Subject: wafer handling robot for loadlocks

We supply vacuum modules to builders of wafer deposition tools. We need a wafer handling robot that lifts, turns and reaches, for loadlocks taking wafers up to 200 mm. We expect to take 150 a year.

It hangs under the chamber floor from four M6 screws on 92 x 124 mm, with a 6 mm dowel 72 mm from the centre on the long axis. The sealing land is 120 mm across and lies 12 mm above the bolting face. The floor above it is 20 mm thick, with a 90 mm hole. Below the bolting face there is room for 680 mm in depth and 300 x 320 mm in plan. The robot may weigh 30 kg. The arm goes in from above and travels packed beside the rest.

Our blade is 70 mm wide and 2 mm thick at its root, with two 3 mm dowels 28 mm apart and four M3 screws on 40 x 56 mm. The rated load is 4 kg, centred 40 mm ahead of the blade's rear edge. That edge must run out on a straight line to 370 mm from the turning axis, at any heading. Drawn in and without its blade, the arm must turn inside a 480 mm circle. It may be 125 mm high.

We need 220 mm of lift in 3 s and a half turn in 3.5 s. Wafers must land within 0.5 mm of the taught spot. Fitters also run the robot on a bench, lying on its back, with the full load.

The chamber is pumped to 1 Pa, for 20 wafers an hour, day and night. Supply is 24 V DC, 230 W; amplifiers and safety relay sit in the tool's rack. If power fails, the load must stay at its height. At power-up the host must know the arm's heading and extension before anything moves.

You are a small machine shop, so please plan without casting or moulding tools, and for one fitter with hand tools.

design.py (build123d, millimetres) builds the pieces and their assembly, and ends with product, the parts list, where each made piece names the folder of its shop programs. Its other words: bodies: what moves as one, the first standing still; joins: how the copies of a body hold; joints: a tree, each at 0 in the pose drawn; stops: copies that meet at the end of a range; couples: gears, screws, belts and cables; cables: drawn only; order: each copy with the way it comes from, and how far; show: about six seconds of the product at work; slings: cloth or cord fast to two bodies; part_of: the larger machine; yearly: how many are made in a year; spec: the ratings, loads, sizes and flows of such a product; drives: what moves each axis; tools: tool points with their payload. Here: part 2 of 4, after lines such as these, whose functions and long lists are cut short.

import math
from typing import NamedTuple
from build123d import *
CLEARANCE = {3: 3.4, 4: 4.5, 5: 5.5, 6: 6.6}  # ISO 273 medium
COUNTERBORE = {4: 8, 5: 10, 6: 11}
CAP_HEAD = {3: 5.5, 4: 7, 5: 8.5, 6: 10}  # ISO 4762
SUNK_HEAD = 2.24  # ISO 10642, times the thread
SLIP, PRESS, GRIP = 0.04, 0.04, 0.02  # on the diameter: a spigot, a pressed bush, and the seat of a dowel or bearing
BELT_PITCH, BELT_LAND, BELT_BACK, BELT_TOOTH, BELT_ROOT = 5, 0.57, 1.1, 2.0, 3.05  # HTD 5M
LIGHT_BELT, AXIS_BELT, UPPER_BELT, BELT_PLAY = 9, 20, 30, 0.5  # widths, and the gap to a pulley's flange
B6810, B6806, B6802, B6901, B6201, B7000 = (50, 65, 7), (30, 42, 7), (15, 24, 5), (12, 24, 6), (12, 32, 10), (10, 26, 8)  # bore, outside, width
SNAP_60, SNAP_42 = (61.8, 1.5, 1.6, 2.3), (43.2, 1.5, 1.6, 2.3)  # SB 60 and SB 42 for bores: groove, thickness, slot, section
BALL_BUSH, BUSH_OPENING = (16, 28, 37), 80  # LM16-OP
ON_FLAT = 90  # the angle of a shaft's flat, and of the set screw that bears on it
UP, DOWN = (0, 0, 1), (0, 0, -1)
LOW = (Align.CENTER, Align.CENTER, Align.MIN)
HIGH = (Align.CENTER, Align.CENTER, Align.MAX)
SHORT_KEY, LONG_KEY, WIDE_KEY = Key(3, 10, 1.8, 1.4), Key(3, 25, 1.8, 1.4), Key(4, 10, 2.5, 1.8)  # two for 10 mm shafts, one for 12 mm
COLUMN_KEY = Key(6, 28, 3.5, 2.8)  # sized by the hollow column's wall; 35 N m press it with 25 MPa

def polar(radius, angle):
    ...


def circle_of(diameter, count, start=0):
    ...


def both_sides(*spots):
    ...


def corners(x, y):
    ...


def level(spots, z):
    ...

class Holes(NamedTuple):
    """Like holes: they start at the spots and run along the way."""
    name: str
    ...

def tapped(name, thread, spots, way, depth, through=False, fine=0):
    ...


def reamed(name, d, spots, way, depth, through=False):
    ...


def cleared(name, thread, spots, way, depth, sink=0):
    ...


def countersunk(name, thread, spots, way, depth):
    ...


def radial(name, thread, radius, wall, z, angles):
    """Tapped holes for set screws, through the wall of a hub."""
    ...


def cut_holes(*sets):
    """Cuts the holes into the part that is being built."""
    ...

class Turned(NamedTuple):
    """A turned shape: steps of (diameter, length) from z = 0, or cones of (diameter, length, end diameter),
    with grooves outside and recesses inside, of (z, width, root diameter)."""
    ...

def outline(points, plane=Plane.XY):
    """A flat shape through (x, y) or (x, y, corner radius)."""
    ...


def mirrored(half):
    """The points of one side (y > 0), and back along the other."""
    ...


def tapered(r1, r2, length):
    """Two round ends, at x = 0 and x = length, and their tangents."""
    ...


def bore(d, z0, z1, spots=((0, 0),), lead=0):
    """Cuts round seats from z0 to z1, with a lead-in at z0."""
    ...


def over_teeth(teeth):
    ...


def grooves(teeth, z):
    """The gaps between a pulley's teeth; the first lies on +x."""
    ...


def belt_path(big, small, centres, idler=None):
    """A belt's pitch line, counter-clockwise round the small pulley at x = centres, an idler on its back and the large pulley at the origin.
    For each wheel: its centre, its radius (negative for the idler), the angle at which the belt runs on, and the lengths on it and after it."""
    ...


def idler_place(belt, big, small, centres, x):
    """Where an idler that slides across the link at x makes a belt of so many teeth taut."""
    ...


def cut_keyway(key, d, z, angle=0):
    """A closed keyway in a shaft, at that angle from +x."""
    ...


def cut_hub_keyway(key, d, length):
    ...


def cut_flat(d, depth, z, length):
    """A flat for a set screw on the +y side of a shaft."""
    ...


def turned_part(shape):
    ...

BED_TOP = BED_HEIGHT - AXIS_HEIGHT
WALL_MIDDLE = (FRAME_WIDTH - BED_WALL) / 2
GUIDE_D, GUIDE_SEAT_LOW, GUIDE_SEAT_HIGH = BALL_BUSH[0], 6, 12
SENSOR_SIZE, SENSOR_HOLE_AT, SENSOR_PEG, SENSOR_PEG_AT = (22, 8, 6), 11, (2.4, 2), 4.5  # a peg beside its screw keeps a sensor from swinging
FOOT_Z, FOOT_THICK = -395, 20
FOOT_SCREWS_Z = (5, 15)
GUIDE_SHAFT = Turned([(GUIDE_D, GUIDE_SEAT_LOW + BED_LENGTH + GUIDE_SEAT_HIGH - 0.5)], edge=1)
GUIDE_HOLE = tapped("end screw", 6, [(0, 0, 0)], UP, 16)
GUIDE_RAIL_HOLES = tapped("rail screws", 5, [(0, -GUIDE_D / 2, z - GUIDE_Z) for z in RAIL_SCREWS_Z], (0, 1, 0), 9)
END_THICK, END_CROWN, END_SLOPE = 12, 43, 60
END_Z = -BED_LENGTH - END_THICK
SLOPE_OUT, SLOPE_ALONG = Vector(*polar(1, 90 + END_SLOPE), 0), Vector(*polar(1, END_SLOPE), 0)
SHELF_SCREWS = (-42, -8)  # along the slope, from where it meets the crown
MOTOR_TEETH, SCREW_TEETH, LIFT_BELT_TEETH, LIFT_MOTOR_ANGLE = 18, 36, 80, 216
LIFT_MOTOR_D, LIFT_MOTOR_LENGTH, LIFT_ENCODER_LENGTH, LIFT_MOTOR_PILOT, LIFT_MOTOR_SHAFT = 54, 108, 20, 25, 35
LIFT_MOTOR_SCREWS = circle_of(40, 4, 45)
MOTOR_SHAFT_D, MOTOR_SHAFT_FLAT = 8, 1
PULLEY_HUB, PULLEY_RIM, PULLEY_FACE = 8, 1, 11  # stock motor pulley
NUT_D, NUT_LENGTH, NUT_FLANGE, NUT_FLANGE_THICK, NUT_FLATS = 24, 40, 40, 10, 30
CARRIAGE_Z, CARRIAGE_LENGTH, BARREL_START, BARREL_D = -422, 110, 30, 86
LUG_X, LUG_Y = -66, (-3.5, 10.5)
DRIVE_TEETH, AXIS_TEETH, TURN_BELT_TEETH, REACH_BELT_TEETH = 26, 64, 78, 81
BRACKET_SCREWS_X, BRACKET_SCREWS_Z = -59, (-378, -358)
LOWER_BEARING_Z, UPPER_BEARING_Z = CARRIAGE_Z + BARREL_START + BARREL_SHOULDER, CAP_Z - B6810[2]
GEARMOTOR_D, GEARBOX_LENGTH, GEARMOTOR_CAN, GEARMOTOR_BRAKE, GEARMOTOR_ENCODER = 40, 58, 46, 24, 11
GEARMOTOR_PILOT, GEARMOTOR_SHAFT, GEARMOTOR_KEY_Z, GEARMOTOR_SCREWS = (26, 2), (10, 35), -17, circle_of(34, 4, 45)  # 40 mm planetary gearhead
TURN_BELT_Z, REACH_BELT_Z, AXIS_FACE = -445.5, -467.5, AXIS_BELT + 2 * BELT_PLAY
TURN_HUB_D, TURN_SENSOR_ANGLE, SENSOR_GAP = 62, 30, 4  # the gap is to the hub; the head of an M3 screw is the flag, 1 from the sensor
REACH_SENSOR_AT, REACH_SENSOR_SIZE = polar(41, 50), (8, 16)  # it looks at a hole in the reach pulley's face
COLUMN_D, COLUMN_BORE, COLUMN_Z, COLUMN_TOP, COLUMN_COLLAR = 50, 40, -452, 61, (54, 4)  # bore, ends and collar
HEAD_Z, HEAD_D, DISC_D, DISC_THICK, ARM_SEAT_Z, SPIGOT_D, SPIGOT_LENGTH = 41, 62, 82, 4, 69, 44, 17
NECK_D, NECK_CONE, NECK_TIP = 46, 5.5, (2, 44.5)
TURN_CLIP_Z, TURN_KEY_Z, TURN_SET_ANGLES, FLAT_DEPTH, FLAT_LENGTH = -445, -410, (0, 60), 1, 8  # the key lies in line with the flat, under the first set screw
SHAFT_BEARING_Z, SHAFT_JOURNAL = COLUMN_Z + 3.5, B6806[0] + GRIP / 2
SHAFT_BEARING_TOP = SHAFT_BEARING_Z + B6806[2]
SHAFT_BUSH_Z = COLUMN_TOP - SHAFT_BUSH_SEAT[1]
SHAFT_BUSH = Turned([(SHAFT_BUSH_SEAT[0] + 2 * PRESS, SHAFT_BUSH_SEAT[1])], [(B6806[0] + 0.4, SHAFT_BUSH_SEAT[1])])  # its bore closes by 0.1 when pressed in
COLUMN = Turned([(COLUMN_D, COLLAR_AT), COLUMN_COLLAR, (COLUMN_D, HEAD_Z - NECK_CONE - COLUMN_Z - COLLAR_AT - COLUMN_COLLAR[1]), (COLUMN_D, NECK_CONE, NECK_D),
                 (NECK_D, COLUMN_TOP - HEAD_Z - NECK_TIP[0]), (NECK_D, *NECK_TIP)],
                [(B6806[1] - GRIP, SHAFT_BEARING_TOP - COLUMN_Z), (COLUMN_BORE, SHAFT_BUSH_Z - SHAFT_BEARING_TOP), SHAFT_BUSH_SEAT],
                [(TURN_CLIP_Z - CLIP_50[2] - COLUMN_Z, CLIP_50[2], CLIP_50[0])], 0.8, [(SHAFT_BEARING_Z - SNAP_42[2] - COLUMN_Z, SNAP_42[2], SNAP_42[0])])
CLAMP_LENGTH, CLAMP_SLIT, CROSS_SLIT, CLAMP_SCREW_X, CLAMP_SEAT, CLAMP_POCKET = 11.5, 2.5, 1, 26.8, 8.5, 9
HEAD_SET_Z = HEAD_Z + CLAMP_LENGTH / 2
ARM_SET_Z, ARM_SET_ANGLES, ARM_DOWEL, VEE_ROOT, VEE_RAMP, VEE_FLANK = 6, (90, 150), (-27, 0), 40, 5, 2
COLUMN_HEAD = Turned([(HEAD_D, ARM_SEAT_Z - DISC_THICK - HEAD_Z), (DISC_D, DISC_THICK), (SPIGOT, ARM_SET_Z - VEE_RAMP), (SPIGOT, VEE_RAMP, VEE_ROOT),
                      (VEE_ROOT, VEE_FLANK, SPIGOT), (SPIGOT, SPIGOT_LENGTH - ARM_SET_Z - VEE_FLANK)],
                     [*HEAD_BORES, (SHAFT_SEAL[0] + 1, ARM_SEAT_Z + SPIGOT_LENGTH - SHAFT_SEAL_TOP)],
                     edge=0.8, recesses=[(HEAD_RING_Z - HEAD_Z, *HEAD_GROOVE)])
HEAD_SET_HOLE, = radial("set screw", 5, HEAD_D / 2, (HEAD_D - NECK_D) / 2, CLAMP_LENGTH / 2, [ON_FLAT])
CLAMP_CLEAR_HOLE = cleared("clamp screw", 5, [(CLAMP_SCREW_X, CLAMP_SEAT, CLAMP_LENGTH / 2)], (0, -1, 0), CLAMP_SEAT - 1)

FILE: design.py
CLAMP_THREAD = tapped("clamp screw's thread", 5, [(CLAMP_SCREW_X, 0, CLAMP_LENGTH / 2)], (0, -1, 0), CLAMP_SEAT, True)
HEAD_DOWEL_HOLE = reamed("arm dowel", 4 - GRIP, [(*ARM_DOWEL, ARM_SEAT_Z - HEAD_Z)], DOWN, 4.5)
TURN_PULLEY_Z, REACH_PULLEY_Z = (z - AXIS_FACE / 2 for z in (TURN_BELT_Z, REACH_BELT_Z))
TURN_PULLEY_LENGTH, TURN_RECESS, TURN_NOSE = LOWER_BEARING_Z - TURN_PULLEY_Z, TURN_CLIP_Z - TURN_PULLEY_Z, (55, 5)
TURN_PULLEY = Turned([(over_teeth(AXIS_TEETH), AXIS_FACE), (TURN_HUB_D, TURN_PULLEY_LENGTH - AXIS_FACE - TURN_NOSE[1]), TURN_NOSE],
                     [(65, TURN_RECESS), (COLUMN_D + SLIP, TURN_PULLEY_LENGTH - TURN_RECESS)])
TURN_WALL = (TURN_HUB_D - COLUMN_D) / 2
TURN_SET_HOLES = radial("set screws", 5, TURN_HUB_D / 2, TURN_WALL, TURN_KEY_Z - TURN_PULLEY_Z, TURN_SET_ANGLES)
TURN_FLAG_HOLE, = radial("home flag", 3, TURN_HUB_D / 2, TURN_WALL, CARRIAGE_Z + SENSOR_SIZE[2] / 2 - TURN_PULLEY_Z, [TURN_SENSOR_ANGLE - ON_FLAT])
# The reach shaft's wall is too thin for a key. Four screws draw the pulley onto a slit bush with a taper of 1 in 5; at 1.5 N m on each it holds 65 N m.
TAPER_Z, TAPER_FLANGE, TAPER_GAP, TAPER_SMALL, TAPER, TAPER_SLIT, TAPER_SCREWS = -475.5, (56, 4.5), 2, 33.5, 0.2, 3, circle_of(47, 4, 45)
TAPER_SEAT = REACH_PULLEY_Z + AXIS_FACE - TAPER_Z - TAPER_FLANGE[1] - TAPER_GAP
TAPER_BUSH = Turned([TAPER_FLANGE, (TAPER_SMALL + TAPER * (TAPER_GAP + TAPER_SEAT), TAPER_GAP + TAPER_SEAT, TAPER_SMALL), (TAPER_SMALL, SHAFT_BEARING_Z - REACH_PULLEY_Z - AXIS_FACE)],
                    [(SHAFT_JOURNAL, SHAFT_BEARING_Z - TAPER_Z)], edge=0.3)  # its nose keeps the bearing against the shaft's shoulder
TAPER_HOLES = cleared("bush screws", 4, level(TAPER_SCREWS, 0), UP, TAPER_FLANGE[1])
REACH_PULLEY = Turned([(over_teeth(AXIS_TEETH), AXIS_FACE)], [(TAPER_FLANGE[0] + 2, AXIS_FACE - TAPER_SEAT), (TAPER_SMALL + TAPER * TAPER_SEAT, TAPER_SEAT, TAPER_SMALL)])
REACH_HOLES = [tapped("bush screws", 4, level(TAPER_SCREWS, AXIS_FACE - TAPER_SEAT), UP, TAPER_SEAT, True), Holes("home mark", "drill", 10, [(*REACH_SENSOR_AT, 0)], UP, 4)]
SHAFT_Z, SHAFT_TOP, SHAFT_D, SHAFT_BORE, SHAFT_SOCKET, NUT_ROOM = REACH_PULLEY_Z, ARM_SEAT_Z + 9, 32, 25, 26, (NUT_D + 1.6, 26)
SHAFT_TRACK_Z = SHAFT_BUSH_Z - 2  # where the upper journal starts
NOSE_STEM, NOSE_LENGTH, NOSE_TIP = 13, 6, (4, 27)  # the cone opens the shaft's seals; its face and holes are finished after welding
REACH_SHAFT = Turned([(SHAFT_JOURNAL, SHAFT_BEARING_TOP - SHAFT_Z), (SHAFT_D, SHAFT_TRACK_Z - SHAFT_BEARING_TOP), (B6806[0], SHAFT_TOP - SHAFT_TRACK_Z)],
                     [NUT_ROOM, (SHAFT_BORE, SHAFT_TOP - SHAFT_Z - NUT_ROOM[1] - NOSE_STEM), (SHAFT_SOCKET, NOSE_STEM)])
DRIVE_NOSE = Turned([(SHAFT_SOCKET - SLIP, NOSE_STEM - 1), (B6806[0] - 0.2, NOSE_LENGTH - NOSE_TIP[0]), (B6806[0] - 0.2, *NOSE_TIP)])
DRIVE_PINS = [polar(9, angle) for angle in (0, 150)]  # unevenly spaced, so that the arm goes on one way only
NOSE_HOLES = reamed("drive holes", 5.03, level(DRIVE_PINS, DRIVE_NOSE.length), DOWN, 7)
NOSE_THREAD = tapped("draw screw's hole", 6, [(0, 0, DRIVE_NOSE.length)], DOWN, 10)


def make_column():
    with BuildPart() as column:
        revolve(COLUMN.section(), Axis.Z)
        cut_keyway(COLUMN_KEY, COLUMN_D, TURN_KEY_Z - COLUMN_Z, ON_FLAT)
        cut_flat(NECK_D, FLAT_DEPTH, HEAD_SET_Z - COLUMN_Z, FLAT_LENGTH)
    return column.part


def make_column_head():
    with BuildPart() as head:
        revolve(COLUMN_HEAD.section(), Axis.Z)
        Box(HEAD_D, CLAMP_SLIT, CLAMP_LENGTH, align=(Align.MIN, Align.CENTER, Align.MIN), mode=Mode.SUBTRACT)
        with Locations((0, 0, CLAMP_LENGTH)):
            Box(HEAD_D, 2 * HEAD_D, CROSS_SLIT, align=(Align.MIN, Align.CENTER, Align.MIN), mode=Mode.SUBTRACT)
        with Locations(*[Plane((CLAMP_SCREW_X, side * CLAMP_SEAT, CLAMP_LENGTH / 2), z_dir=(0, side, 0)).location for side in (-1, 1)]):
            Cylinder(CLAMP_POCKET / 2, HEAD_D, align=LOW, mode=Mode.SUBTRACT)
        cut_holes(HEAD_SET_HOLE, CLAMP_CLEAR_HOLE, CLAMP_THREAD, HEAD_DOWEL_HOLE)
    return head.part


def make_turn_pulley():
    with BuildPart() as pulley:
        revolve(TURN_PULLEY.section(), Axis.Z)
        extrude(grooves(AXIS_TEETH, 0), AXIS_FACE, mode=Mode.SUBTRACT)
        cut_hub_keyway(COLUMN_KEY, COLUMN_D, TURN_PULLEY.length)
        cut_holes(*TURN_SET_HOLES, TURN_FLAG_HOLE)
    return pulley.part


def make_reach_pulley():
    with BuildPart() as pulley:
        revolve(REACH_PULLEY.section(), Axis.Z)
        extrude(grooves(AXIS_TEETH, 0), AXIS_FACE, mode=Mode.SUBTRACT)
        cut_holes(*REACH_HOLES)
    return pulley.part


def make_taper_bush():
    with BuildPart() as bush:
        revolve(TAPER_BUSH.section(), Axis.Z)
        Box(TAPER_FLANGE[0], TAPER_SLIT, TAPER_BUSH.length, align=(Align.MIN, Align.CENTER, Align.MIN), mode=Mode.SUBTRACT)
        cut_holes(TAPER_HOLES)
    return bush.part


def make_shaft_bush():
    return turned_part(SHAFT_BUSH)


def make_reach_shaft():
    return turned_part(REACH_SHAFT)


def make_drive_nose():
    with BuildPart() as nose:
        revolve(DRIVE_NOSE.section(), Axis.Z)
        cut_holes(NOSE_HOLES, NOSE_THREAD)
    return nose.part


# ---------------------------------------------------------------- arm
LINK = 184
BIG_TEETH, SMALL_TEETH, UPPER_BELT_TEETH, FORE_BELT_TEETH = 42, 21, 108, 107
BIG_END, SMALL_END, LINK_WALL, LINK_GAP, COVER_THICK, COVER_CHAMFER = 43, 30, 3.5, 3, 3, 0.5
UPPER_HEIGHT, UPPER_LEDGE, UPPER_FLOOR, FORE_HEIGHT, FORE_LEDGE, FORE_FLOOR = 44, 11, 4, 33, 15, 3  # ledges and floors
FORE_Z = UPPER_HEIGHT + COVER_THICK + LINK_GAP
HAND_Z = FORE_Z + FORE_HEIGHT + COVER_THICK + LINK_GAP
POCKET_CORNER, PILLAR_RADIUS, COVER_SCREW_INSET, COVER_BOSS, HUB_OPENING = 6.5, 4.5, 4.5, 3, 46
ARM_LEAN = math.asin((BIG_END - SMALL_END) / LINK)
UPPER_COVER_SCREWS = [(u + r * math.sin(ARM_LEAN), side * r * math.cos(ARM_LEAN)) for u in (0, 92, 162)
                      for r in [BIG_END - COVER_SCREW_INSET - u * math.sin(ARM_LEAN)] for side in (-1, 1)]
FORE_COVER_SCREWS = [(35, 0), (126, 0)]
UPPER_POCKETS, FORE_POCKETS = [(36, 58), (104, 158)], [(43, 74), (134, 163)]
# Each post stands in a bored seat, so that the links are equally long; a dowel clocks the elbow's post, from which the hand takes its heading.
POST_D, POST_FLANGE, POST_COLLAR, POST_SCREWS, POST_DOWEL = B6901[0], (34, 5), (15, 1.5), circle_of(25, 4, 45), (12.5, 0)
POST_FOOT = POST_FLANGE[1] + POST_COLLAR[1]
ELBOW_POST_Z, WRIST_POST_Z, POST_GRIP, RECESS_FLOOR = 6, 8, 3.5, 10  # a post is clamped through so much of the floor
SLEEVE_Z, WRIST_HUB_Z = ELBOW_POST_Z + POST_FOOT, FORE_Z + WRIST_POST_Z + POST_FOOT
UPPER_FACE, FORE_FACE = UPPER_BELT + 2 * BELT_PLAY, 10.5
UPPER_BELT_Z, FORE_BELT_Z = SLEEVE_Z + UPPER_FACE / 2, FORE_Z + FORE_LEDGE + 7.5
HUB_D, HUB_SEAT, HUB_LAND, SLEEVE_SPIGOT, HAND_PILOT = 44, B6901[1] - GRIP / 2, 21.5, 29, 27
HUB_SCREWS, HUB_DOWEL = circle_of(37, 4, 45), (18.5, 0)
ELBOW_SPAN, WRIST_SPAN = 48, 22  # over the bearings; the elbow has two under the belt and one above
BIG_RIM, SMALL_RIM = (69.5, 1), (36.5, 1.5)  # each belt runs between a flange below on one pulley and above on the other
ELBOW_SLEEVE = Turned([(over_teeth(SMALL_TEETH), UPPER_FACE), (HUB_D, FORE_Z - SLEEVE_Z - UPPER_FACE), (SLEEVE_SPIGOT - SLIP, SLEEVE_Z + ELBOW_SPAN - FORE_Z)],
                      [(HUB_SEAT, 2 * B6901[2]), (HUB_LAND, ELBOW_SPAN - 3 * B6901[2]), (HUB_SEAT, B6901[2])], edge=0.4)
SLEEVE_HOLES = tapped("forearm screws", 4, level(HUB_SCREWS, FORE_Z - SLEEVE_Z), DOWN, ELBOW_SLEEVE.outside[1][1], True)
SLEEVE_DOWEL_HOLE = reamed("forearm dowel", 3 - GRIP, [(*HUB_DOWEL, FORE_Z - SLEEVE_Z)], DOWN, 3.5)
ELBOW_HUB = FORE_BELT_Z - LIGHT_BELT / 2 - BELT_PLAY - SMALL_RIM[1] - SLEEVE_Z - ELBOW_SPAN
ELBOW_PULLEY = Turned([(POST_COLLAR[0], 1), (22, ELBOW_HUB - 1), SMALL_RIM, (over_teeth(SMALL_TEETH), FORE_FACE)],
                      [(POST_D + SLIP / 2, ELBOW_HUB + SMALL_RIM[1] + FORE_FACE)], edge=0.4)
WRIST_NOSE = FORE_BELT_Z + LIGHT_BELT / 2 + BELT_PLAY - FORE_FACE - WRIST_HUB_Z
WRIST_HUB = Turned([(30, WRIST_NOSE), (over_teeth(BIG_TEETH), FORE_FACE), BIG_RIM, (HUB_D, HAND_Z - WRIST_HUB_Z - WRIST_NOSE - FORE_FACE - BIG_RIM[1]), (HAND_PILOT - SLIP, 3)],
                   [(HUB_SEAT, B6901[2]), (HUB_LAND, WRIST_SPAN - 2 * B6901[2]), (HUB_SEAT, HAND_Z + 3 - WRIST_HUB_Z - WRIST_SPAN + B6901[2])], edge=0.4)
WRIST_HUB_HOLES = tapped("hand screws", 4, level(HUB_SCREWS, HAND_Z - WRIST_HUB_Z), DOWN, 8)
POST_SHORT = 0.5  # a post ends under its washer, so that the screw clamps the bearings
ELBOW_POST = Turned([(POST_FLANGE[0] - SLIP / 2, POST_FLANGE[1]), POST_COLLAR, (POST_D, ELBOW_SPAN + ELBOW_PULLEY.length - POST_SHORT)], edge=0.4)
WRIST_POST = Turned([*ELBOW_POST.outside[:2], (POST_D, WRIST_SPAN - POST_SHORT)], edge=0.4)
ELBOW_KEY_Z = POST_FOOT + ELBOW_SPAN + ELBOW_PULLEY.length / 2 + 0.5
POST_HOLES = tapped("post screws", 4, level(POST_SCREWS, 0), UP, POST_FLANGE[1], True)
POST_DOWEL_HOLE = reamed("post dowel", 4 - GRIP, [(*POST_DOWEL, 0)], UP, POST_FLANGE[1], True)
# The spacers are faced to suit their hub, so that the bearings run without play.
ELBOW_SPACER, WRIST_SPACER = (Turned([(POST_COLLAR[0], length)], [(POST_D + 0.1, length)], edge=0.2) for length in (ELBOW_SPAN - 3 * B6901[2], WRIST_SPAN - 2 * B6901[2]))


class Idler(NamedTuple):
    """Bearings on a post run on a belt's back. The post's foot slides across the link in a slot, pushed by a jack screw in the wall, and is then clamped from below."""
    at: tuple
    ledge: float
    belt_z: float
    bearings: int

    @property
    def floor(self):
        return self.ledge - IDLER_FOOT[1]

    @property
    def side(self):
        return math.copysign(1, self.at[1])

    @property
    def post(self):
        stem = self.bearings * B6201[2]
        return Turned([IDLER_FOOT, (IDLER_COLLAR, self.belt_z - stem / 2 - self.ledge), (B6201[0] + GRIP / 2, stem)], edge=0.4)

    def slot(self, width, z):
        with BuildSketch(Plane.XY.offset(z)) as slot:
            with Locations((self.at[0], self.at[1] + self.side * (IDLER_SLACK - IDLER_TRAVEL / 2))):
                SlotCenterToCenter(IDLER_TRAVEL, width, rotation=90)
        return slot.sketch

    def jack_hole(self, half_width):
        x, y = self.at
        return tapped("jack screw", 4, [(x, self.side * half_width, self.floor + IDLER_FOOT[1] / 2)], (0, -self.side, 0),
                      half_width - abs(y) - IDLER_FOOT[0] / 2 - IDLER_SLACK, True)


IDLER_FOOT, IDLER_COLLAR, IDLER_GRIP, UPPER_IDLER_X, FORE_IDLER_X = (24, 6), 16, 2, 75, 92
IDLER_TRAVEL, IDLER_SLACK = 5, 1  # a slot's length, and how much of it lies towards the wall
UPPER_IDLER_AT = idler_place(UPPER_BELT_TEETH, BIG_TEETH, SMALL_TEETH, LINK, UPPER_IDLER_X)
FORE_IDLER_AT = idler_place(FORE_BELT_TEETH, BIG_TEETH, SMALL_TEETH, LINK, LINK - FORE_IDLER_X)  # as seen from the wrist
UPPER_IDLER, FORE_IDLER = Idler(UPPER_IDLER_AT, UPPER_LEDGE, UPPER_BELT_Z, 3), Idler((FORE_IDLER_X, -FORE_IDLER_AT[1]), FORE_LEDGE, FORE_BELT_Z - FORE_Z, 1)
UPPER_JACK_HOLE = UPPER_IDLER.jack_hole(BIG_END - UPPER_IDLER_X * math.sin(ARM_LEAN))
FORE_JACK_HOLE = FORE_IDLER.jack_hole(SMALL_END + FORE_IDLER_X * math.sin(ARM_LEAN))
IDLER_HOLE = tapped("clamp screw", 5, [(0, 0, 0)], UP, 10)
# The shoulder pulley is a bell over a boss of the upper arm. Two bearings in the boss take the belt's pull, with the arm on the column or off it;
# they lie between a lip and a snap ring. The pulley's stem can slide in them, so that it follows the drive nose.
SOCKET_DEPTH, SHOULDER_BEARING_Z, SHOULDER_BOSS, SHOULDER_LIP, SHOULDER_FLOAT = SPIGOT_LENGTH + 0.5, 21, 49, (38, 1.5), 0.4
SHOULDER_SEAT_TOP = SHOULDER_BEARING_Z + 2 * B6806[2]
BOSS_TOP = SHOULDER_SEAT_TOP + SHOULDER_LIP[1]
SHOULDER_PULLEY_Z, STEM_Z = SLEEVE_Z - BIG_RIM[1], SHAFT_TOP + NOSE_LENGTH - ARM_SEAT_Z
SHOULDER_PULLEY = Turned([BIG_RIM, (over_teeth(BIG_TEETH), UPPER_FACE)], edge=0.3)
BELL_D, BELL_DEPTH, STEM_D, STEM_COLLAR = SHOULDER_BOSS + 3, BOSS_TOP + 1 - SHOULDER_PULLEY_Z, B6806[0] - SLIP / 2, 33
STEM_START, STEM_END = STEM_Z - SHOULDER_PULLEY_Z, SHOULDER_SEAT_TOP + SHOULDER_FLOAT - SHOULDER_PULLEY_Z
# A captive screw draws the pulley onto the drive nose; the key reaches it through a plugged hole in the cover. While the arm is off, it is backed out into the pulley's own thread.
# The relief is longer than the screw's thread, which leaves the pulley's before it meets the nose's.
DRAW_LENGTH, DRAW_THREAD, DRAW_GRIP, DRAW_RELIEF, DRAW_BACKED = 20, 7, 12, 8, 12
DRAW_HOLE = tapped("draw screw's thread", 6, [(0, 0, STEM_START)], UP, DRAW_GRIP, True)
ACCESS_HEAD, ACCESS_HOLE = (11, 0.8), tapped("key's way", 8, [(0, 0, COVER_THICK)], DOWN, COVER_THICK, True, fine=0.75)  # the plug lies flush
SHOULDER_PIN_HOLES = reamed("drive pins", 5 - GRIP, level(DRIVE_PINS, STEM_START), UP, 10)
# A pin under the forearm runs in a notch of the upper cover and stops the elbow, and so the reach, just outside its working range.
ELBOW_ANGLE, ELBOW_RANGE = 148, (-20, 192)  # as drawn, and its stops from there
STOP_PIN, STOP_RADIUS, STOP_ANGLE, STOP_SWEEP = (4, 12), 24.5, 360 - ELBOW_ANGLE - sum(ELBOW_RANGE) / 2, ELBOW_RANGE[1] - ELBOW_RANGE[0]
STOP_PIN_HOLE = reamed("stop pin", STOP_PIN[0] - GRIP, [(*polar(STOP_RADIUS, STOP_ANGLE), 0)], UP, 6.5)
UPPER_POST_HOLES, FORE_POST_HOLES = (cleared("post screws", 4, [(LINK + x, y, 0) for x, y in POST_SCREWS], UP, z, z - POST_GRIP) for z in (ELBOW_POST_Z, WRIST_POST_Z))
UPPER_TOP_HOLES = tapped("cover screws", 3, level(UPPER_COVER_SCREWS, UPPER_HEIGHT), DOWN, 7)
UPPER_DOWEL_HOLES = [reamed("head dowel", 4 + GRIP, [(*ARM_DOWEL, 0)], UP, 6.5), reamed("post dowel", 4 + GRIP, [(LINK + POST_DOWEL[0], POST_DOWEL[1], 0)], UP, ELBOW_POST_Z, True)]
UPPER_SET_HOLES = radial("clamp screws", 6, BIG_END, BIG_END - SPIGOT_D / 2, ARM_SET_Z, ARM_SET_ANGLES)
FORE_SLEEVE_HOLES = cleared("sleeve screws", 4, level(HUB_SCREWS, RECESS_FLOOR), DOWN, RECESS_FLOOR)
FORE_TOP_HOLES = tapped("cover screws", 3, level(FORE_COVER_SCREWS, FORE_HEIGHT), DOWN, 7)
HUB_DOWEL_SEAT = reamed("hub dowel", 3 + GRIP, [(*HUB_DOWEL, 0)], UP, 5)
UPPER_COVER_HOLES = countersunk("cover screws", 3, level(UPPER_COVER_SCREWS, COVER_THICK), DOWN, COVER_THICK)
FORE_COVER_HOLES = countersunk("cover screws", 3, level(FORE_COVER_SCREWS, COVER_THICK), DOWN, COVER_THICK)

HAND_THICK, HAND_NOTCH_X, HAND_NOTCH_RADIUS = 10, 111, 21
HAND_OUTLINE = [(HAND_NOTCH_X - HAND_NOTCH_RADIUS, 0), (HAND_NOTCH_X - HAND_NOTCH_RADIUS, HAND_NOTCH_RADIUS, HAND_NOTCH_RADIUS - 1),
                (131, HAND_NOTCH_RADIUS, 1), (131, 26, 1), (124, 30, 5), (127, 52, 4.5), (151, 53, 2), (151, 58, 2), (122, 60, 7), (113, 43, 6), (-26, 43, 8)]
BACK_SCREWS = [(20, -27), (20, 27)]
# The hand turns on its pilot, and is set along its line of travel before it is clamped. Its slots give 4.6 degrees each way; half a tooth of the hub is 4.3.
HAND_TRIM, HAND_SINK = 3, 4.5
HAND_HOLES = tapped("back screws", 4, level(BACK_SCREWS, HAND_THICK), DOWN, HAND_THICK, True)
# The host's blade, 70 wide and 2 thick, lies in a seat under the hand, on two dowels and four M3 screws
BLADE_X, BLADE_SEAT, BLADE_CORNER = 52, (70.5, 2), 8.5
BLADE_HOLES = [tapped("blade screws", 3, level([(x, side * 28) for x in (64, 104) for side in (-1, 1)], BLADE_SEAT[1]), UP, 5),
               reamed("blade dowels", 3 + GRIP, level([(70, -14), (70, 14)], BLADE_SEAT[1]), UP, 4.5)]
BACK_THICK, BACK_TAB, BACK_RAMP_X, BACK_FRONT, BACK_BLEND, BACK_BEVEL = 12, 3.5, 6, 38, 4, 1.5
BACK_OUTLINE = [(BACK_FRONT, 43, 2), (8, 43, 30), (-14, 58, 30), (-36, 72, 10), (-36, 90, 2), (-46, 90, 4), (-50, 72, 6), (-43, 60, 10), (-52, 24, 120)]
BACK_SCREW_HOLES = countersunk("back screws", 4, level(BACK_SCREWS, BACK_TAB), DOWN, BACK_TAB)
BACK_HOLES = [BACK_SCREW_HOLES, Holes("teach holes", "drill", 3, level([(-24, -4), (-24, 4)], BACK_THICK), DOWN, 6)]


def upper_outline(inset=0):
    return tapered(BIG_END - inset, SMALL_END - inset, LINK)


def fore_outline(inset=0):
    return tapered(SMALL_END - inset, BIG_END - inset, LINK)


def upper_room():
    """The room of the upper arm's belt, with a boss at each cover screw."""
    with BuildSketch() as room:
        add(upper_outline(LINK_WALL))
        with Locations(*UPPER_COVER_SCREWS):
            Circle(COVER_BOSS, mode=Mode.SUBTRACT)
        fillet([v for v in room.vertices() if any(abs(math.dist((v.X, v.Y), s) - COVER_BOSS) < 0.01 and abs(v.Y - s[1]) > 0.01 for s in UPPER_COVER_SCREWS)], POCKET_CORNER)
    return room.sketch


def fore_room():
    """The room of the forearm's belt, with a pillar at each cover screw."""
    with BuildSketch() as room:
        add(fore_outline(LINK_WALL))
        with Locations(*FORE_COVER_SCREWS):
            Circle(PILLAR_RADIUS, mode=Mode.SUBTRACT)
    return room.sketch


def lightening(inner, span):
    """A pocket between two ribs of a link."""
    with BuildSketch() as pocket:
        add(inner)
        with Locations((sum(span) / 2, 0)):
            Rectangle(span[1] - span[0], 2 * BIG_END, mode=Mode.INTERSECT)
        fillet(pocket.vertices(), POCKET_CORNER)
    return pocket.sketch


def upper_pockets():
    return [lightening(upper_outline(LINK_WALL + 0.5), span) for span in UPPER_POCKETS]


def fore_pockets():
    return [lightening(fore_outline(LINK_WALL + 0.5), span) for span in FORE_POCKETS]


def cut_idler_seat(idler):
    extrude(idler.slot(IDLER_FOOT[0] + 0.1, idler.floor), IDLER_FOOT[1], mode=Mode.SUBTRACT)
    extrude(idler.slot(CLEARANCE[5], 0), idler.floor, mode=Mode.SUBTRACT)
    extrude(idler.slot(COUNTERBORE[5], 0), idler.floor - IDLER_GRIP, mode=Mode.SUBTRACT)


def make_upper_arm():
    with BuildPart() as arm:
        extrude(upper_outline(), UPPER_HEIGHT, dir=UP)
        extrude(Pos(0, 0, UPPER_LEDGE) * upper_room(), UPPER_HEIGHT, dir=UP, mode=Mode.SUBTRACT)
        Cylinder(SHOULDER_BOSS / 2, BOSS_TOP, align=LOW)
        for pocket in upper_pockets():
            extrude(Pos(0, 0, UPPER_FLOOR) * pocket, UPPER_LEDGE - UPPER_FLOOR, dir=UP, mode=Mode.SUBTRACT)
        bore(POST_FLANGE[0], UPPER_LEDGE, ELBOW_POST_Z, [(LINK, 0)], lead=0.5)
        bore(SPIGOT_D, 0, SOCKET_DEPTH, lead=1)
        bore(B6806[1] - GRIP / 2, SOCKET_DEPTH, SHOULDER_SEAT_TOP, lead=0.5)
        bore(SNAP_42[0], SHOULDER_BEARING_Z - SNAP_42[2], SHOULDER_BEARING_Z)
        bore(SHOULDER_LIP[0], SHOULDER_SEAT_TOP, BOSS_TOP)
        cut_idler_seat(UPPER_IDLER)
        cut_holes(UPPER_POST_HOLES, UPPER_TOP_HOLES, *UPPER_DOWEL_HOLES, *UPPER_SET_HOLES, UPPER_JACK_HOLE)
    return arm.part


def make_forearm():
    with BuildPart() as arm:
        extrude(fore_outline(), FORE_HEIGHT, dir=UP)
        extrude(Pos(0, 0, FORE_LEDGE) * fore_room(), FORE_HEIGHT, dir=UP, mode=Mode.SUBTRACT)
        for pocket in fore_pockets():
            extrude(Pos(0, 0, FORE_FLOOR) * pocket, FORE_LEDGE - FORE_FLOOR, dir=UP, mode=Mode.SUBTRACT)
        bore(HUB_OPENING, FORE_LEDGE, RECESS_FLOOR)
        bore(SLEEVE_SPIGOT, 0, RECESS_FLOOR, lead=0.5)
        bore(POST_FLANGE[0], FORE_LEDGE, WRIST_POST_Z, [(LINK, 0)], lead=0.5)
        cut_idler_seat(FORE_IDLER)
        cut_holes(FORE_SLEEVE_HOLES, FORE_POST_HOLES, FORE_TOP_HOLES, HUB_DOWEL_SEAT, STOP_PIN_HOLE, FORE_JACK_HOLE)
    return arm.part


def cover(shape, holes):
    with BuildPart() as lid:
        extrude(shape, COVER_THICK, dir=UP)
        chamfer(lid.edges().group_by(Axis.Z)[-1], COVER_CHAMFER)
        bore(HUB_OPENING, 0, COVER_THICK, [(LINK, 0)])
        cut_holes(holes)
    return lid.part


def stop_notch():
    """The stop pin's way round the elbow, with 0.3 of room; the pin meets its two round ends."""
    sweep = STOP_SWEEP - 2 * math.degrees(0.3 / STOP_RADIUS)
    with BuildSketch() as notch:
        with BuildLine(mode=Mode.PRIVATE) as way:
            CenterArc((LINK, 0), STOP_RADIUS, -sweep / 2, sweep)
        SlotArc(way.edge(), STOP_PIN[0] + 0.6)
    return notch.sketch

def make_upper_cover():
    with BuildPart() as lid:
        add(cover(upper_outline(), UPPER_COVER_HOLES))
        extrude(stop_notch(), COVER_THICK, dir=UP, mode=Mode.SUBTRACT)
        bore(ACCESS_HEAD[0] + 0.1, COVER_THICK, COVER_THICK - ACCESS_HEAD[1])
        cut_holes(ACCESS_HOLE)
    return lid.part


def make_forearm_cover():
    return cover(fore_outline(), FORE_COVER_HOLES)


def make_shoulder_pulley():
    with BuildPart() as pulley:
        revolve(SHOULDER_PULLEY.section(), Axis.Z)
        extrude(grooves(BIG_TEETH, SHOULDER_PULLEY.length), -UPPER_FACE, mode=Mode.SUBTRACT)
        bore(BELL_D, 0, BELL_DEPTH)
        with Locations((0, 0, STEM_START)):
            add(turned_part(Turned([(STEM_D, BELL_DEPTH - STEM_START + 1)])))
        with Locations((0, 0, STEM_END)):
            Cylinder(STEM_COLLAR / 2, BELL_DEPTH - STEM_END, align=LOW)
        bore(COUNTERBORE[6], SHOULDER_PULLEY.length, STEM_START + DRAW_GRIP)
        bore(CLEARANCE[6], STEM_START, STEM_START + DRAW_RELIEF)
        cut_holes(DRAW_HOLE, SHOULDER_PIN_HOLES)
    return pulley.part


def make_elbow_sleeve():
    with BuildPart() as sleeve:
        revolve(ELBOW_SLEEVE.section(), Axis.Z)
        extrude(grooves(SMALL_TEETH, 0), UPPER_FACE, mode=Mode.SUBTRACT)
        cut_holes(SLEEVE_HOLES, SLEEVE_DOWEL_HOLE)
    return sleeve.part


def make_elbow_pulley():
    with BuildPart() as pulley:
        revolve(ELBOW_PULLEY.section(), Axis.Z)
        extrude(grooves(SMALL_TEETH, ELBOW_PULLEY.length), -FORE_FACE, mode=Mode.SUBTRACT)
        cut_hub_keyway(WIDE_KEY, POST_D, ELBOW_PULLEY.length)
    return pulley.part


def make_wrist_hub():
    with BuildPart() as hub:
        revolve(WRIST_HUB.section(), Axis.Z)
        extrude(grooves(BIG_TEETH, WRIST_NOSE), FORE_FACE, mode=Mode.SUBTRACT)
        cut_holes(WRIST_HUB_HOLES)
    return hub.part


def post_end_hole(shape):
    return tapped("clamp screw", 5, [(0, 0, shape.length)], DOWN, 10)


def make_elbow_post():
    with BuildPart() as post:
        revolve(ELBOW_POST.section(), Axis.Z)
        cut_keyway(WIDE_KEY, POST_D, ELBOW_KEY_Z)
        cut_holes(POST_HOLES, POST_DOWEL_HOLE, post_end_hole(ELBOW_POST))
    return post.part


def make_wrist_post():
    with BuildPart() as post:
        revolve(WRIST_POST.section(), Axis.Z)
        cut_holes(POST_HOLES, post_end_hole(WRIST_POST))
    return post.part


def idler_post(idler):
    with BuildPart() as post:
        revolve(idler.post.section(), Axis.Z)
        cut_holes(IDLER_HOLE)
    return post.part


def make_upper_idler_post():
    return idler_post(UPPER_IDLER)


def make_forearm_idler_post():
    return idler_post(FORE_IDLER)


def make_elbow_spacer():
    return turned_part(ELBOW_SPACER)


def make_wrist_spacer():
    return turned_part(WRIST_SPACER)


def blade_seat():
    """It is open towards the prongs."""
    with BuildSketch() as seat:
        with Locations((BLADE_X, 0)):
            RectangleRounded(90, BLADE_SEAT[0], BLADE_CORNER, align=(Align.MIN, Align.CENTER))
    return seat.sketch


def hand_slots(width, z):
    with BuildSketch(Plane.XY.offset(z)) as slots:
        for x, y in HUB_SCREWS:
            with Locations((x, y)):
                SlotCenterToCenter(HAND_TRIM, width, rotation=math.degrees(math.atan2(x, -y)))
    return slots.sketch


def make_hand():
    with BuildPart() as hand:
        extrude(outline(mirrored(HAND_OUTLINE[1:])), HAND_THICK, dir=UP)
        extrude(blade_seat(), BLADE_SEAT[1], dir=UP, mode=Mode.SUBTRACT)
        bore(HAND_PILOT, 0, HAND_THICK, lead=0.5)
        extrude(hand_slots(CLEARANCE[4], 0), HAND_THICK, mode=Mode.SUBTRACT)
        extrude(hand_slots(COUNTERBORE[4], HAND_THICK), -HAND_SINK, mode=Mode.SUBTRACT)
        cut_holes(HAND_HOLES, *BLADE_HOLES)
    return hand.part


def make_hand_back():
    rise = BACK_THICK - BACK_TAB
    with BuildPart() as back:
        extrude(outline(mirrored(BACK_OUTLINE)), BACK_THICK, dir=UP)
        step = outline([(BACK_RAMP_X, BACK_TAB, BACK_BLEND), (BACK_FRONT - BACK_BEVEL, BACK_TAB), (BACK_FRONT + 1, BACK_TAB - BACK_BEVEL - 1), (BACK_FRONT + 1, BACK_THICK + 1),
                        (-2 * rise, BACK_THICK + 1), (-2 * rise, BACK_THICK), (BACK_RAMP_X - rise, BACK_THICK, BACK_BLEND)], Plane.XZ)
        extrude(step, LINK, both=True, mode=Mode.SUBTRACT)
        cut_holes(*BACK_HOLES)
    return back.part


# ---------------------------------------------------------------- connector shelf, cable chain and junction board
# These lie as the bed does: x along the column from the end plate's outer face, y across, z away from the bed.
SHEET, SHELF_BEND, SHELF_UNDER = 2.5, 2.5, -24.5
SHELF_CORNER_Y = (SHELF_UNDER * SLOPE_OUT.Y - END_CROWN) / -SLOPE_OUT.X
SETBACK = (SHELF_BEND + SHEET) * math.tan(math.radians(END_SLOPE / 2))
SHELF_BEND_Y = SHELF_CORNER_Y - SETBACK
WING_LENGTH = -Vector(SHELF_CORNER_Y, SHELF_UNDER).dot(SLOPE_ALONG) - SETBACK
WING_WIDTH, WING_TOP, WING_HEEL, WING_SWEEP = 80, 17, 12, 70
SHELF_OUTLINE = [(0, -157, 3), (189, -157, 3), (189, -114, 3), (100, -114, 5), (WING_WIDTH, SHELF_BEND_Y - 6), (WING_WIDTH, SHELF_BEND_Y), (0, SHELF_BEND_Y)]
CONNECTOR_Y = -137
ROUND_CONNECTORS, ROUND_CUTOUT, ROUND_FLANGE = [(21, CONNECTOR_Y), (64, CONNECTOR_Y)], 28, (36.5, 2.5)
ROUND_SCREWS = corners(14.3, 14.3)  # CPC shell 17
DSUBS = {15: (104, 33.3), 9: (141, 25)}  # IEC 60807 shells A and E: x, screw pitch
DSUB_SHELL, DSUB_Y, JACK_POST = (8.7, 7.9, 6.2), -139, 4  # the shell is so much shorter than the screw pitch, so wide and so high
JACKS, JACK_HOLE = [(175, -126), (175, -145)], 8.2
FOOT_TOP_X = -121
BOARD_SIZE, BOARD_THICK, BOARD_AT, BOARD_SCREWS, BOARD_HOLE, STANDOFF = (74, 48), 1.6, (42, -95), corners(33, 20), 3.2, 8
BOARD_PLUGS = {"host": (37, 5), "carriage": (37, -10), "home": (-21, -24), "limit": (-7, -24), "brake": (7, -24), "release": (20, -24)}
WING_SCREWS = [(END_THICK / 2, WING_LENGTH + s) for s in SHELF_SCREWS]
WING_PLANE = Plane((0, SHELF_CORNER_Y + SETBACK * SLOPE_ALONG.X, SETBACK * SLOPE_ALONG.Y), (1, 0, 0), (0, SLOPE_OUT.X, SLOPE_OUT.Y))
SHELF_DSUB_SCREWS = [(x + side * pitch / 2, DSUB_Y) for x, pitch in DSUBS.values() for side in (-1, 1)]
SHELF_BOARD_SCREWS = [(BOARD_AT[0] + x, BOARD_AT[1] + y) for x, y in BOARD_SCREWS]
SHELF_FOOT_SCREW = (FOOT_Z + FOOT_THICK / 2 - END_Z, FOOT_TOP_X)
SHELF_ROUND_SCREWS = [(cx + x, cy + y) for cx, cy in ROUND_CONNECTORS for x, y in ROUND_SCREWS]
CLIP_SCREW, CLIP_ARM, CLIP_BAND = (91, -109), 9, (8, 1.2)  # the clip that holds the host lead at the board
SHELF_STANDOFFS = [*SHELF_BOARD_SCREWS, CLIP_SCREW]

CHAIN_X, CHAIN_WIDTH, CHAIN_HEIGHT, CHAIN_WALL, CHAIN_PITCH = -85, 24, 14, 2, 20
CHAIN_RADIUS, CHAIN_BEND_Z, CHAIN_START_Y, CHAIN_END_Z, CHAIN_FLANGE = 45, -226, -47, -366, 3
CHAIN_START_Z = FOOT_Z + FOOT_THICK
BRACKET_THICK = 4
CHAIN_TOP_Y = LUG_Y[1] + BRACKET_THICK + CHAIN_HEIGHT / 2
CHAIN_BEND_Y = CHAIN_TOP_Y - CHAIN_RADIUS
CHAIN_FOOT_SCREWS = [(CHAIN_X + side * 15.5, CHAIN_START_Y) for side in (-1, 1)]
CHAIN_END_SCREWS = [(CHAIN_END_Z - 8, CHAIN_X + side * 15.5) for side in (-1, 1)]
FOOT_OUTLINE = [(-65, BED_TOP), (-55, BED_TOP), (-55, -100, 20), (-65, -62, 20), (-65, -34, 4), (-104, -34, 8), (-112, SHELF_UNDER),
                (-129, SHELF_UNDER), (-129, -40, 8), (-106, -62, 20), (-65, -104, 12)]
FOOT_WINDOW, TRUNK_PITCH = (22, 10, 4.5), 6.5
FOOT_CHAIN_HOLES = tapped("chain screws", 3, level(CHAIN_FOOT_SCREWS, FOOT_THICK), DOWN, 8)
FOOT_EDGE_HOLES = [tapped("bed screws", 4, [(-WALL_MIDDLE, BED_TOP, z) for z in FOOT_SCREWS_Z], (0, 1, 0), 11),
                   tapped("shelf screw", 4, [(FOOT_TOP_X, SHELF_UNDER, FOOT_THICK / 2)], (0, -1, 0), 9)]
BRACKET_Z, BRACKET_LENGTH, BRACKET_X = -390, 40, (-115, -52)
CHAIN_TIE_Z, CHAIN_TIE_WIDTH = -384, 19.2  # a tie grips the cables where they leave the chain
BRACKET_SCREWS = [(z - BRACKET_Z, BRACKET_SCREWS_X) for z in BRACKET_SCREWS_Z]
BRACKET_TAPPED = tapped("chain screws", 3, [(z - BRACKET_Z, x, BRACKET_THICK) for z, x in CHAIN_END_SCREWS], DOWN, BRACKET_THICK, True)


def shelf_face():
    with BuildSketch() as face:
        add(outline(SHELF_OUTLINE))
        with Locations(*ROUND_CONNECTORS):
            Circle(ROUND_CUTOUT / 2, mode=Mode.SUBTRACT)
        for x, pitch in DSUBS.values():
            with Locations((x, DSUB_Y)):
                RectangleRounded(pitch - DSUB_SHELL[0] + 2.6, DSUB_SHELL[1] + 2.6, 2, mode=Mode.SUBTRACT)
                SlotCenterToCenter(pitch, 3.1, mode=Mode.SUBTRACT)
        for spots, d in ((JACKS, JACK_HOLE), (SHELF_ROUND_SCREWS + SHELF_STANDOFFS, CLEARANCE[3]), ([SHELF_FOOT_SCREW], CLEARANCE[4])):
            with Locations(*spots):
                Circle(d / 2, mode=Mode.SUBTRACT)
    return face.sketch


def shelf_wing():
    """The sloping part of the shelf, in its own plane, from the end of the bend."""
    with BuildSketch() as wing:
        with BuildLine():
            Polyline((WING_TOP, WING_LENGTH), (0, WING_LENGTH), (0, 0), (WING_WIDTH, 0), (WING_WIDTH, WING_HEEL))
            RadiusArc((WING_WIDTH, WING_HEEL), (WING_TOP, WING_LENGTH), WING_SWEEP)
        make_face()
        with Locations(*WING_SCREWS):
            Circle(CLEARANCE[4] / 2, mode=Mode.SUBTRACT)
    return wing.sketch


def make_shelf():
    with BuildPart() as shelf:
        extrude(shelf_face(), SHEET, dir=UP)
        with BuildSketch(Plane.XZ.offset(-SHELF_BEND_Y)):
            Rectangle(WING_WIDTH, SHEET, align=Align.MIN)
        revolve(axis=Axis((0, SHELF_BEND_Y, SHEET + SHELF_BEND), (1, 0, 0)), revolution_arc=END_SLOPE)
        extrude(WING_PLANE * shelf_wing(), SHEET, dir=WING_PLANE.z_dir)
    return shelf.part


def make_chain_foot():
    with BuildPart() as foot:
        with BuildSketch():
            add(outline(FOOT_OUTLINE))
            with Locations((CHAIN_X, CHAIN_START_Y)):
                RectangleRounded(*FOOT_WINDOW, mode=Mode.SUBTRACT)
        extrude(amount=FOOT_THICK, dir=UP)
        cut_holes(FOOT_CHAIN_HOLES, *FOOT_EDGE_HOLES)
    return foot.part


def bracket_face():
    with BuildSketch() as face:
        with Locations((BRACKET_LENGTH / 2, sum(BRACKET_X) / 2)):
            RectangleRounded(BRACKET_LENGTH, BRACKET_X[1] - BRACKET_X[0], 2)
        with Locations(*BRACKET_SCREWS, *[(CHAIN_TIE_Z - BRACKET_Z, CHAIN_X + side * (CHAIN_TIE_WIDTH + 1) / 2) for side in (-1, 1)]):
            Circle(CLEARANCE[4] / 2, mode=Mode.SUBTRACT)
    return face.sketch


def make_chain_bracket():
    with BuildPart() as bracket:
        extrude(bracket_face(), BRACKET_THICK)
        cut_holes(BRACKET_TAPPED)
    return bracket.part


def make_junction_board():
    with BuildPart() as board:
        with BuildSketch():
            Rectangle(*BOARD_SIZE)
            with Locations(*BOARD_SCREWS):
                Circle(BOARD_HOLE / 2, mode=Mode.SUBTRACT)
        extrude(amount=BOARD_THICK)
    return board.part


# ---------------------------------------------------------------- bought parts
def cut_socket(across, z, depth):
    with BuildSketch(Plane.XY.offset(z)) as socket:
        RegularPolygon(across / 2, 6, major_radius=False)
    extrude(socket.sketch, -depth, mode=Mode.SUBTRACT)


def shank(d, length):
    return [(0, -length), (0.39 * d, -length), (d / 2, 0.12 * d - length)]


def revolved(points):
    with BuildPart() as part:
        with BuildSketch(Plane.XZ):
            with BuildLine():
                Polyline(*points, close=True)
            make_face()
        revolve(axis=Axis.Z)
    return part.part


def make_cap_screw(d, length):
    r = CAP_HEAD[d] / 2
    with BuildPart() as screw:
        add(revolved([*shank(d, length), (d / 2, 0), (r, 0), (r, 0.9 * d), (r - 0.1 * d, d), (0, d)]))
        cut_socket({3: 2.5, 4: 3, 5: 4, 6: 5}[d], d, 0.55 * d)
    return screw.part


def make_draw_screw():
    waist = DRAW_THREAD - DRAW_LENGTH
    with BuildPart() as screw:
        add(revolved([*shank(6, DRAW_LENGTH), (3, waist), (2.25, waist + 0.5), (2.25, 0), (5, 0), (5, 3.5), (4.5, 4), (0, 4)]))
        cut_socket(4, 4, 3)
    return screw.part


def make_button_screw(d, length):
    r, high = 0.95 * d, 0.55 * d
    with BuildPart() as screw:
        add(revolved([*shank(d, length), (d / 2, 0), (r, 0), (r, 0.15 * high), (0.75 * r, 0.65 * high), (0.42 * r, high), (0, high)]))
        cut_socket({3: 2, 4: 2.5, 5: 3}[d], high, 0.35 * d)
    return screw.part


def make_sunk_screw(d, length):
    r = SUNK_HEAD * d / 2
    with BuildPart() as screw:
        add(revolved([*shank(d, length), (d / 2, d / 2 - r), (r, 0), (0, 0)]))
        cut_socket({3: 2, 4: 2.5}[d], 0, 0.44 * d)
    return screw.part


def make_set_screw(d, length):
    with BuildPart() as screw:
        add(revolved([*shank(d, length), (d / 2, 0), (0, 0)]))
        cut_socket(d / 2, 0, min(0.39 * length, 0.6 * d))
    return screw.part


def make_cone_screw(d, length):
    """ISO 4027: a point of 90 degrees, flattened to a quarter of the thread."""
    with BuildPart() as screw:
        add(revolved([(0, -length), (d / 8, -length), (d / 2, 3 * d / 8 - length), (d / 2, 0), (0, 0)]))
        cut_socket(d / 2, 0, 0.6 * d)
    return screw.part


def make_access_plug():
    """Its top lies on z = 0."""
    (head, high), r = ACCESS_HEAD, ACCESS_HOLE.d / 2
    with BuildPart() as plug:
        add(revolved([(0, -COVER_THICK), (r - 0.4, -COVER_THICK), (r, 0.4 - COVER_THICK), (r, -high), (head / 2, -high), (head / 2, 0), (0, 0)]))
        Box(0.8, head, high, align=HIGH, mode=Mode.SUBTRACT)
    return plug.part


def make_dowel(d, length):
    return turned_part(Turned([(d, length)], edge=0.1 * d))


def make_ring(inner, outer, length, edge=0.3):
    return turned_part(Turned([(outer, length)], [(inner, length)], edge=edge))


def make_hexagon(thread, across, length):
    with BuildPart() as nut:
        with BuildSketch():
            RegularPolygon(across / 2, 6, major_radius=False)
            Circle(thread / 2, mode=Mode.SUBTRACT)
        extrude(amount=length)
    return nut.part


def make_lock_nut(thread, across, hexagon, high):
    """ISO 10511."""
    with BuildPart() as nut:
        add(make_hexagon(thread, across, hexagon))
        with Locations((0, 0, hexagon)):
            Cone(0.47 * across, 0.4 * across, high - hexagon, align=LOW)
        bore(thread, 0, high)
    return nut.part


def make_jack_post():
    with BuildPart() as post:
        with BuildSketch():
            RegularPolygon(5 / 2, 6, major_radius=False)
        extrude(amount=JACK_POST)
        add(revolved([*shank(3, 6), (1.5, 0), (0, 0)]))
        bore(3, JACK_POST, 0.8)
    return post.part


def make_bearing(inner, outer, width):
    """Inner ring with its raceway, and outer ring with its shields and the row of balls."""
    parting, ball = inner + 0.32 * (outer - inner), 0.14 * (outer - inner)
    with BuildPart() as inner_ring:
        add(make_ring(inner, parting, width))
        with Locations((0, 0, width / 2)):
            Torus((inner + outer) / 4, ball + 0.02, mode=Mode.SUBTRACT)
    with BuildPart() as outer_ring:
        add(make_ring(parting + 0.3, outer, width, 0.2))
        with Locations((0, 0, width / 2)):
            Torus((inner + outer) / 4, ball)
    return inner_ring.part, outer_ring.part


def make_circlip(groove, thick, slot, lug):
    with BuildPart() as clip:
        with BuildSketch():
            with Locations((0, 0.14 * lug)):
                Circle(groove / 2 + 0.56 * lug)
            with Locations((0, 1 - groove / 2)):
                Rectangle(2.4 * lug, lug, align=(Align.CENTER, Align.MAX))
            Circle(groove / 2, mode=Mode.SUBTRACT)
            Rectangle(0.85 * lug, groove, align=(Align.CENTER, Align.MAX), mode=Mode.SUBTRACT)
            with Locations(*both_sides((0.8 * lug, 0.8 - groove / 2 - lug / 2))):
                Circle(0.18 * lug, mode=Mode.SUBTRACT)
        extrude(amount=thick)
    return clip.part


def make_snap_ring(groove, thick, slot, section):
    with BuildPart() as ring:
        add(make_ring(groove - 2 * section, groove, thick, 0.1))
        Box(groove, 3 * section, thick, align=(Align.MIN, Align.CENTER, Align.MIN), mode=Mode.SUBTRACT)
    return ring.part


def make_o_ring(inner, cord):
    with BuildPart() as ring:
        Torus((inner + cord) / 2, cord / 2)
    return ring.part


def make_lip_seal(inner, outer, width):
    """The lips open to -z, towards the air."""
    a, b = inner / 2, outer / 2
    lip, root, hollow = 0.24 * (b - a), 0.36 * (b - a), 0.65 * width
    return revolved([(a, 0), (a + lip, 0), (a + root, hollow), (b - root, hollow), (b - lip, 0), (b, 0), (b, width - 0.4), (b - 0.4, width), (a + 0.3, width), (a, 0.3 * width)])


def make_key(size):
    with BuildPart() as key:
        with BuildSketch():
            SlotOverall(size.length, size.width)
        extrude(amount=size.width)
    return key.part


SET_COLLAR = (GUIDE_D + SLIP, 28, 12)  # DIN 705 A


def make_set_collar():
    with BuildPart() as collar:
        add(make_ring(*SET_COLLAR, 0.6))
        cut_holes(*radial("set screw", 6, SET_COLLAR[1] / 2, 6, SET_COLLAR[2] / 2, [90]))
    return collar.part


def make_belt(big, small, centres, width, big_turn, small_turn, idler=None):
    """The large pulley turns about the origin, the small one at x = centres; each has a groove at its angle."""
    path = belt_path(big, small, centres, idler)
    starts = [sum(wrap + run for *_, wrap, run in path[:k]) for k in range(len(path) + 1)]

    def point(s, inward):
        """Counter-clockwise from where the belt meets the small pulley."""
        s %= starts[-1]
        k = max(k for k in range(len(path)) if starts[k] <= s)
        centre, r, on, wrap, _ = path[k]
        angle = math.degrees(on + min(s - starts[k], wrap) / r)
        return Vector(centre) + Vector(polar(r - inward, angle)) + Vector(polar(max(0, s - starts[k] - wrap), angle + 90))

    meshed = []
    for start, (_, r, on, wrap, _), turn in ((0, path[0], small_turn), (starts[-2], path[-1], big_turn)):
        first = start + (math.radians(turn) - on) * r % BELT_PITCH - BELT_PITCH
        meshed.append([first + k * BELT_PITCH for k in range(int((start + wrap - first) / BELT_PITCH) + 2)])
    teeth = []
    for wrap, following in ((meshed[0], meshed[1][0]), (meshed[1], meshed[0][0] + starts[-1])):
        count = round((following - wrap[-1]) / BELT_PITCH)
        teeth += wrap + [wrap[-1] + (following - wrap[-1]) * k / count for k in range(1, count)]
    land, tip = BELT_LAND - 0.03, BELT_LAND + BELT_TOOTH
    inside = [point(s + along, inward) for s in teeth for along, inward in ((-BELT_ROOT / 2, land), (-0.55, tip), (0.55, tip), (BELT_ROOT / 2, land))]
    with BuildLine() as back:
        for start, end, (*_, wrap, _) in zip(starts, starts[1:], path):
            ThreePointArc(*(point(start + share * wrap, -BELT_BACK) for share in (0, 0.5, 1)))
            Line(point(start + wrap, -BELT_BACK), point(end, -BELT_BACK))
    with BuildPart() as belt:
        extrude(Face(back.wire(), [Wire.make_polygon(inside)]).moved(Pos(0, 0, -width / 2)), width, dir=UP)
    return belt.part


def make_motor_pulley():
    rim = over_teeth(MOTOR_TEETH) + 7
    with BuildPart() as pulley:
        length = PULLEY_HUB + 2 * PULLEY_RIM + PULLEY_FACE
        revolve(Turned([(18, PULLEY_HUB), (rim, PULLEY_RIM), (over_teeth(MOTOR_TEETH), PULLEY_FACE), (rim, PULLEY_RIM)], [(MOTOR_SHAFT_D, length)], edge=0.3).section(), Axis.Z)
        extrude(grooves(MOTOR_TEETH, PULLEY_HUB + PULLEY_RIM), PULLEY_FACE, mode=Mode.SUBTRACT)
        cut_holes(*radial("set screw", 4, 9, 5, PULLEY_HUB / 2, [ON_FLAT]))
    return pulley.part


SHAFT_INSIDE, MOTOR_THREAD = 12, 8  # how far shaft and threads are drawn into a motor, whose face lies on z = 0


def make_lift_motor_shaft():
    with BuildPart() as shaft:
        with Locations((0, 0, SHAFT_INSIDE)):
            Cylinder(MOTOR_SHAFT_D / 2, LIFT_MOTOR_SHAFT + SHAFT_INSIDE, align=HIGH)
        cut_flat(MOTOR_SHAFT_D, MOTOR_SHAFT_FLAT, -LIFT_MOTOR_SHAFT, 2 * LIFT_MOTOR_SHAFT - 12)
    return shaft.part


def make_gearmotor_shaft():
    d, length = GEARMOTOR_SHAFT
    with BuildPart() as shaft:
        revolve(Pos(0, 0, -length) * Turned([(d, length + SHAFT_INSIDE)]).section(), Axis.Z)
        cut_keyway(LONG_KEY, d, GEARMOTOR_KEY_Z)
    return shaft.part


def motor_front(d, length, pilot, shaft, screws):
    with BuildPart() as front:
        revolve(Turned([(d, length)], edge=0.8).section(), Axis.Z)
        Cylinder(pilot[0] / 2, pilot[1], align=HIGH)
        bore(shaft + 0.1, -pilot[1], SHAFT_INSIDE + 0.05)
        bore(4, 0, MOTOR_THREAD, screws)
    return front.part


def make_lift_motor():
    with BuildPart() as motor:
        add(motor_front(LIFT_MOTOR_D, LIFT_MOTOR_LENGTH, (LIFT_MOTOR_PILOT, 2.5), MOTOR_SHAFT_D, LIFT_MOTOR_SCREWS))
        with BuildSketch(Plane.XY.offset(12), Plane.XY.offset(LIFT_MOTOR_LENGTH - 16)):  # joints of the end bells
            Circle(LIFT_MOTOR_D / 2)
            Circle(LIFT_MOTOR_D / 2 - 0.5, mode=Mode.SUBTRACT)
        extrude(amount=0.8, mode=Mode.SUBTRACT)
    return motor.part


def make_lift_encoder():
    return turned_part(Turned([(44, LIFT_ENCODER_LENGTH)], edge=2))


def make_gearbox():
    with BuildPart() as gearbox:
        add(motor_front(GEARMOTOR_D, GEARBOX_LENGTH, GEARMOTOR_PILOT, GEARMOTOR_SHAFT[0], GEARMOTOR_SCREWS))
    return gearbox.part


def make_gearmotor_can():
    bands = 2 * [(GEARMOTOR_D - 5, 3.5), (GEARMOTOR_D - 3, 2.5)]
    return turned_part(Turned([(GEARMOTOR_D - 3, 6), *bands, (GEARMOTOR_D - 5, GEARMOTOR_CAN - 30), (GEARMOTOR_D - 4, 12)], grooves=[(GEARMOTOR_CAN - 4, 0.8, GEARMOTOR_D - 5)]))


def make_gearmotor_brake():
    return turned_part(Turned([(GEARMOTOR_D - 3, GEARMOTOR_BRAKE)]))


def make_gearmotor_encoder():
    return turned_part(Turned([(GEARMOTOR_D - 3, GEARMOTOR_ENCODER)], edge=1.5))


def make_guide_shaft():
    with BuildPart() as shaft:
        revolve(GUIDE_SHAFT.section(), Axis.Z)
        cut_holes(GUIDE_HOLE, GUIDE_RAIL_HOLES)
    return shaft.part


def make_ball_bush():
    """It is open towards -y."""
    _, outer, length = BALL_BUSH
    with BuildPart() as bush:
        add(make_ring(GUIDE_D + SLIP, outer, length, 0.6))
        extrude(outline([(0, 0), polar(outer, -90 - BUSH_OPENING / 2), polar(outer, -90 + BUSH_OPENING / 2)]), length, dir=UP, mode=Mode.SUBTRACT)
    return bush.part
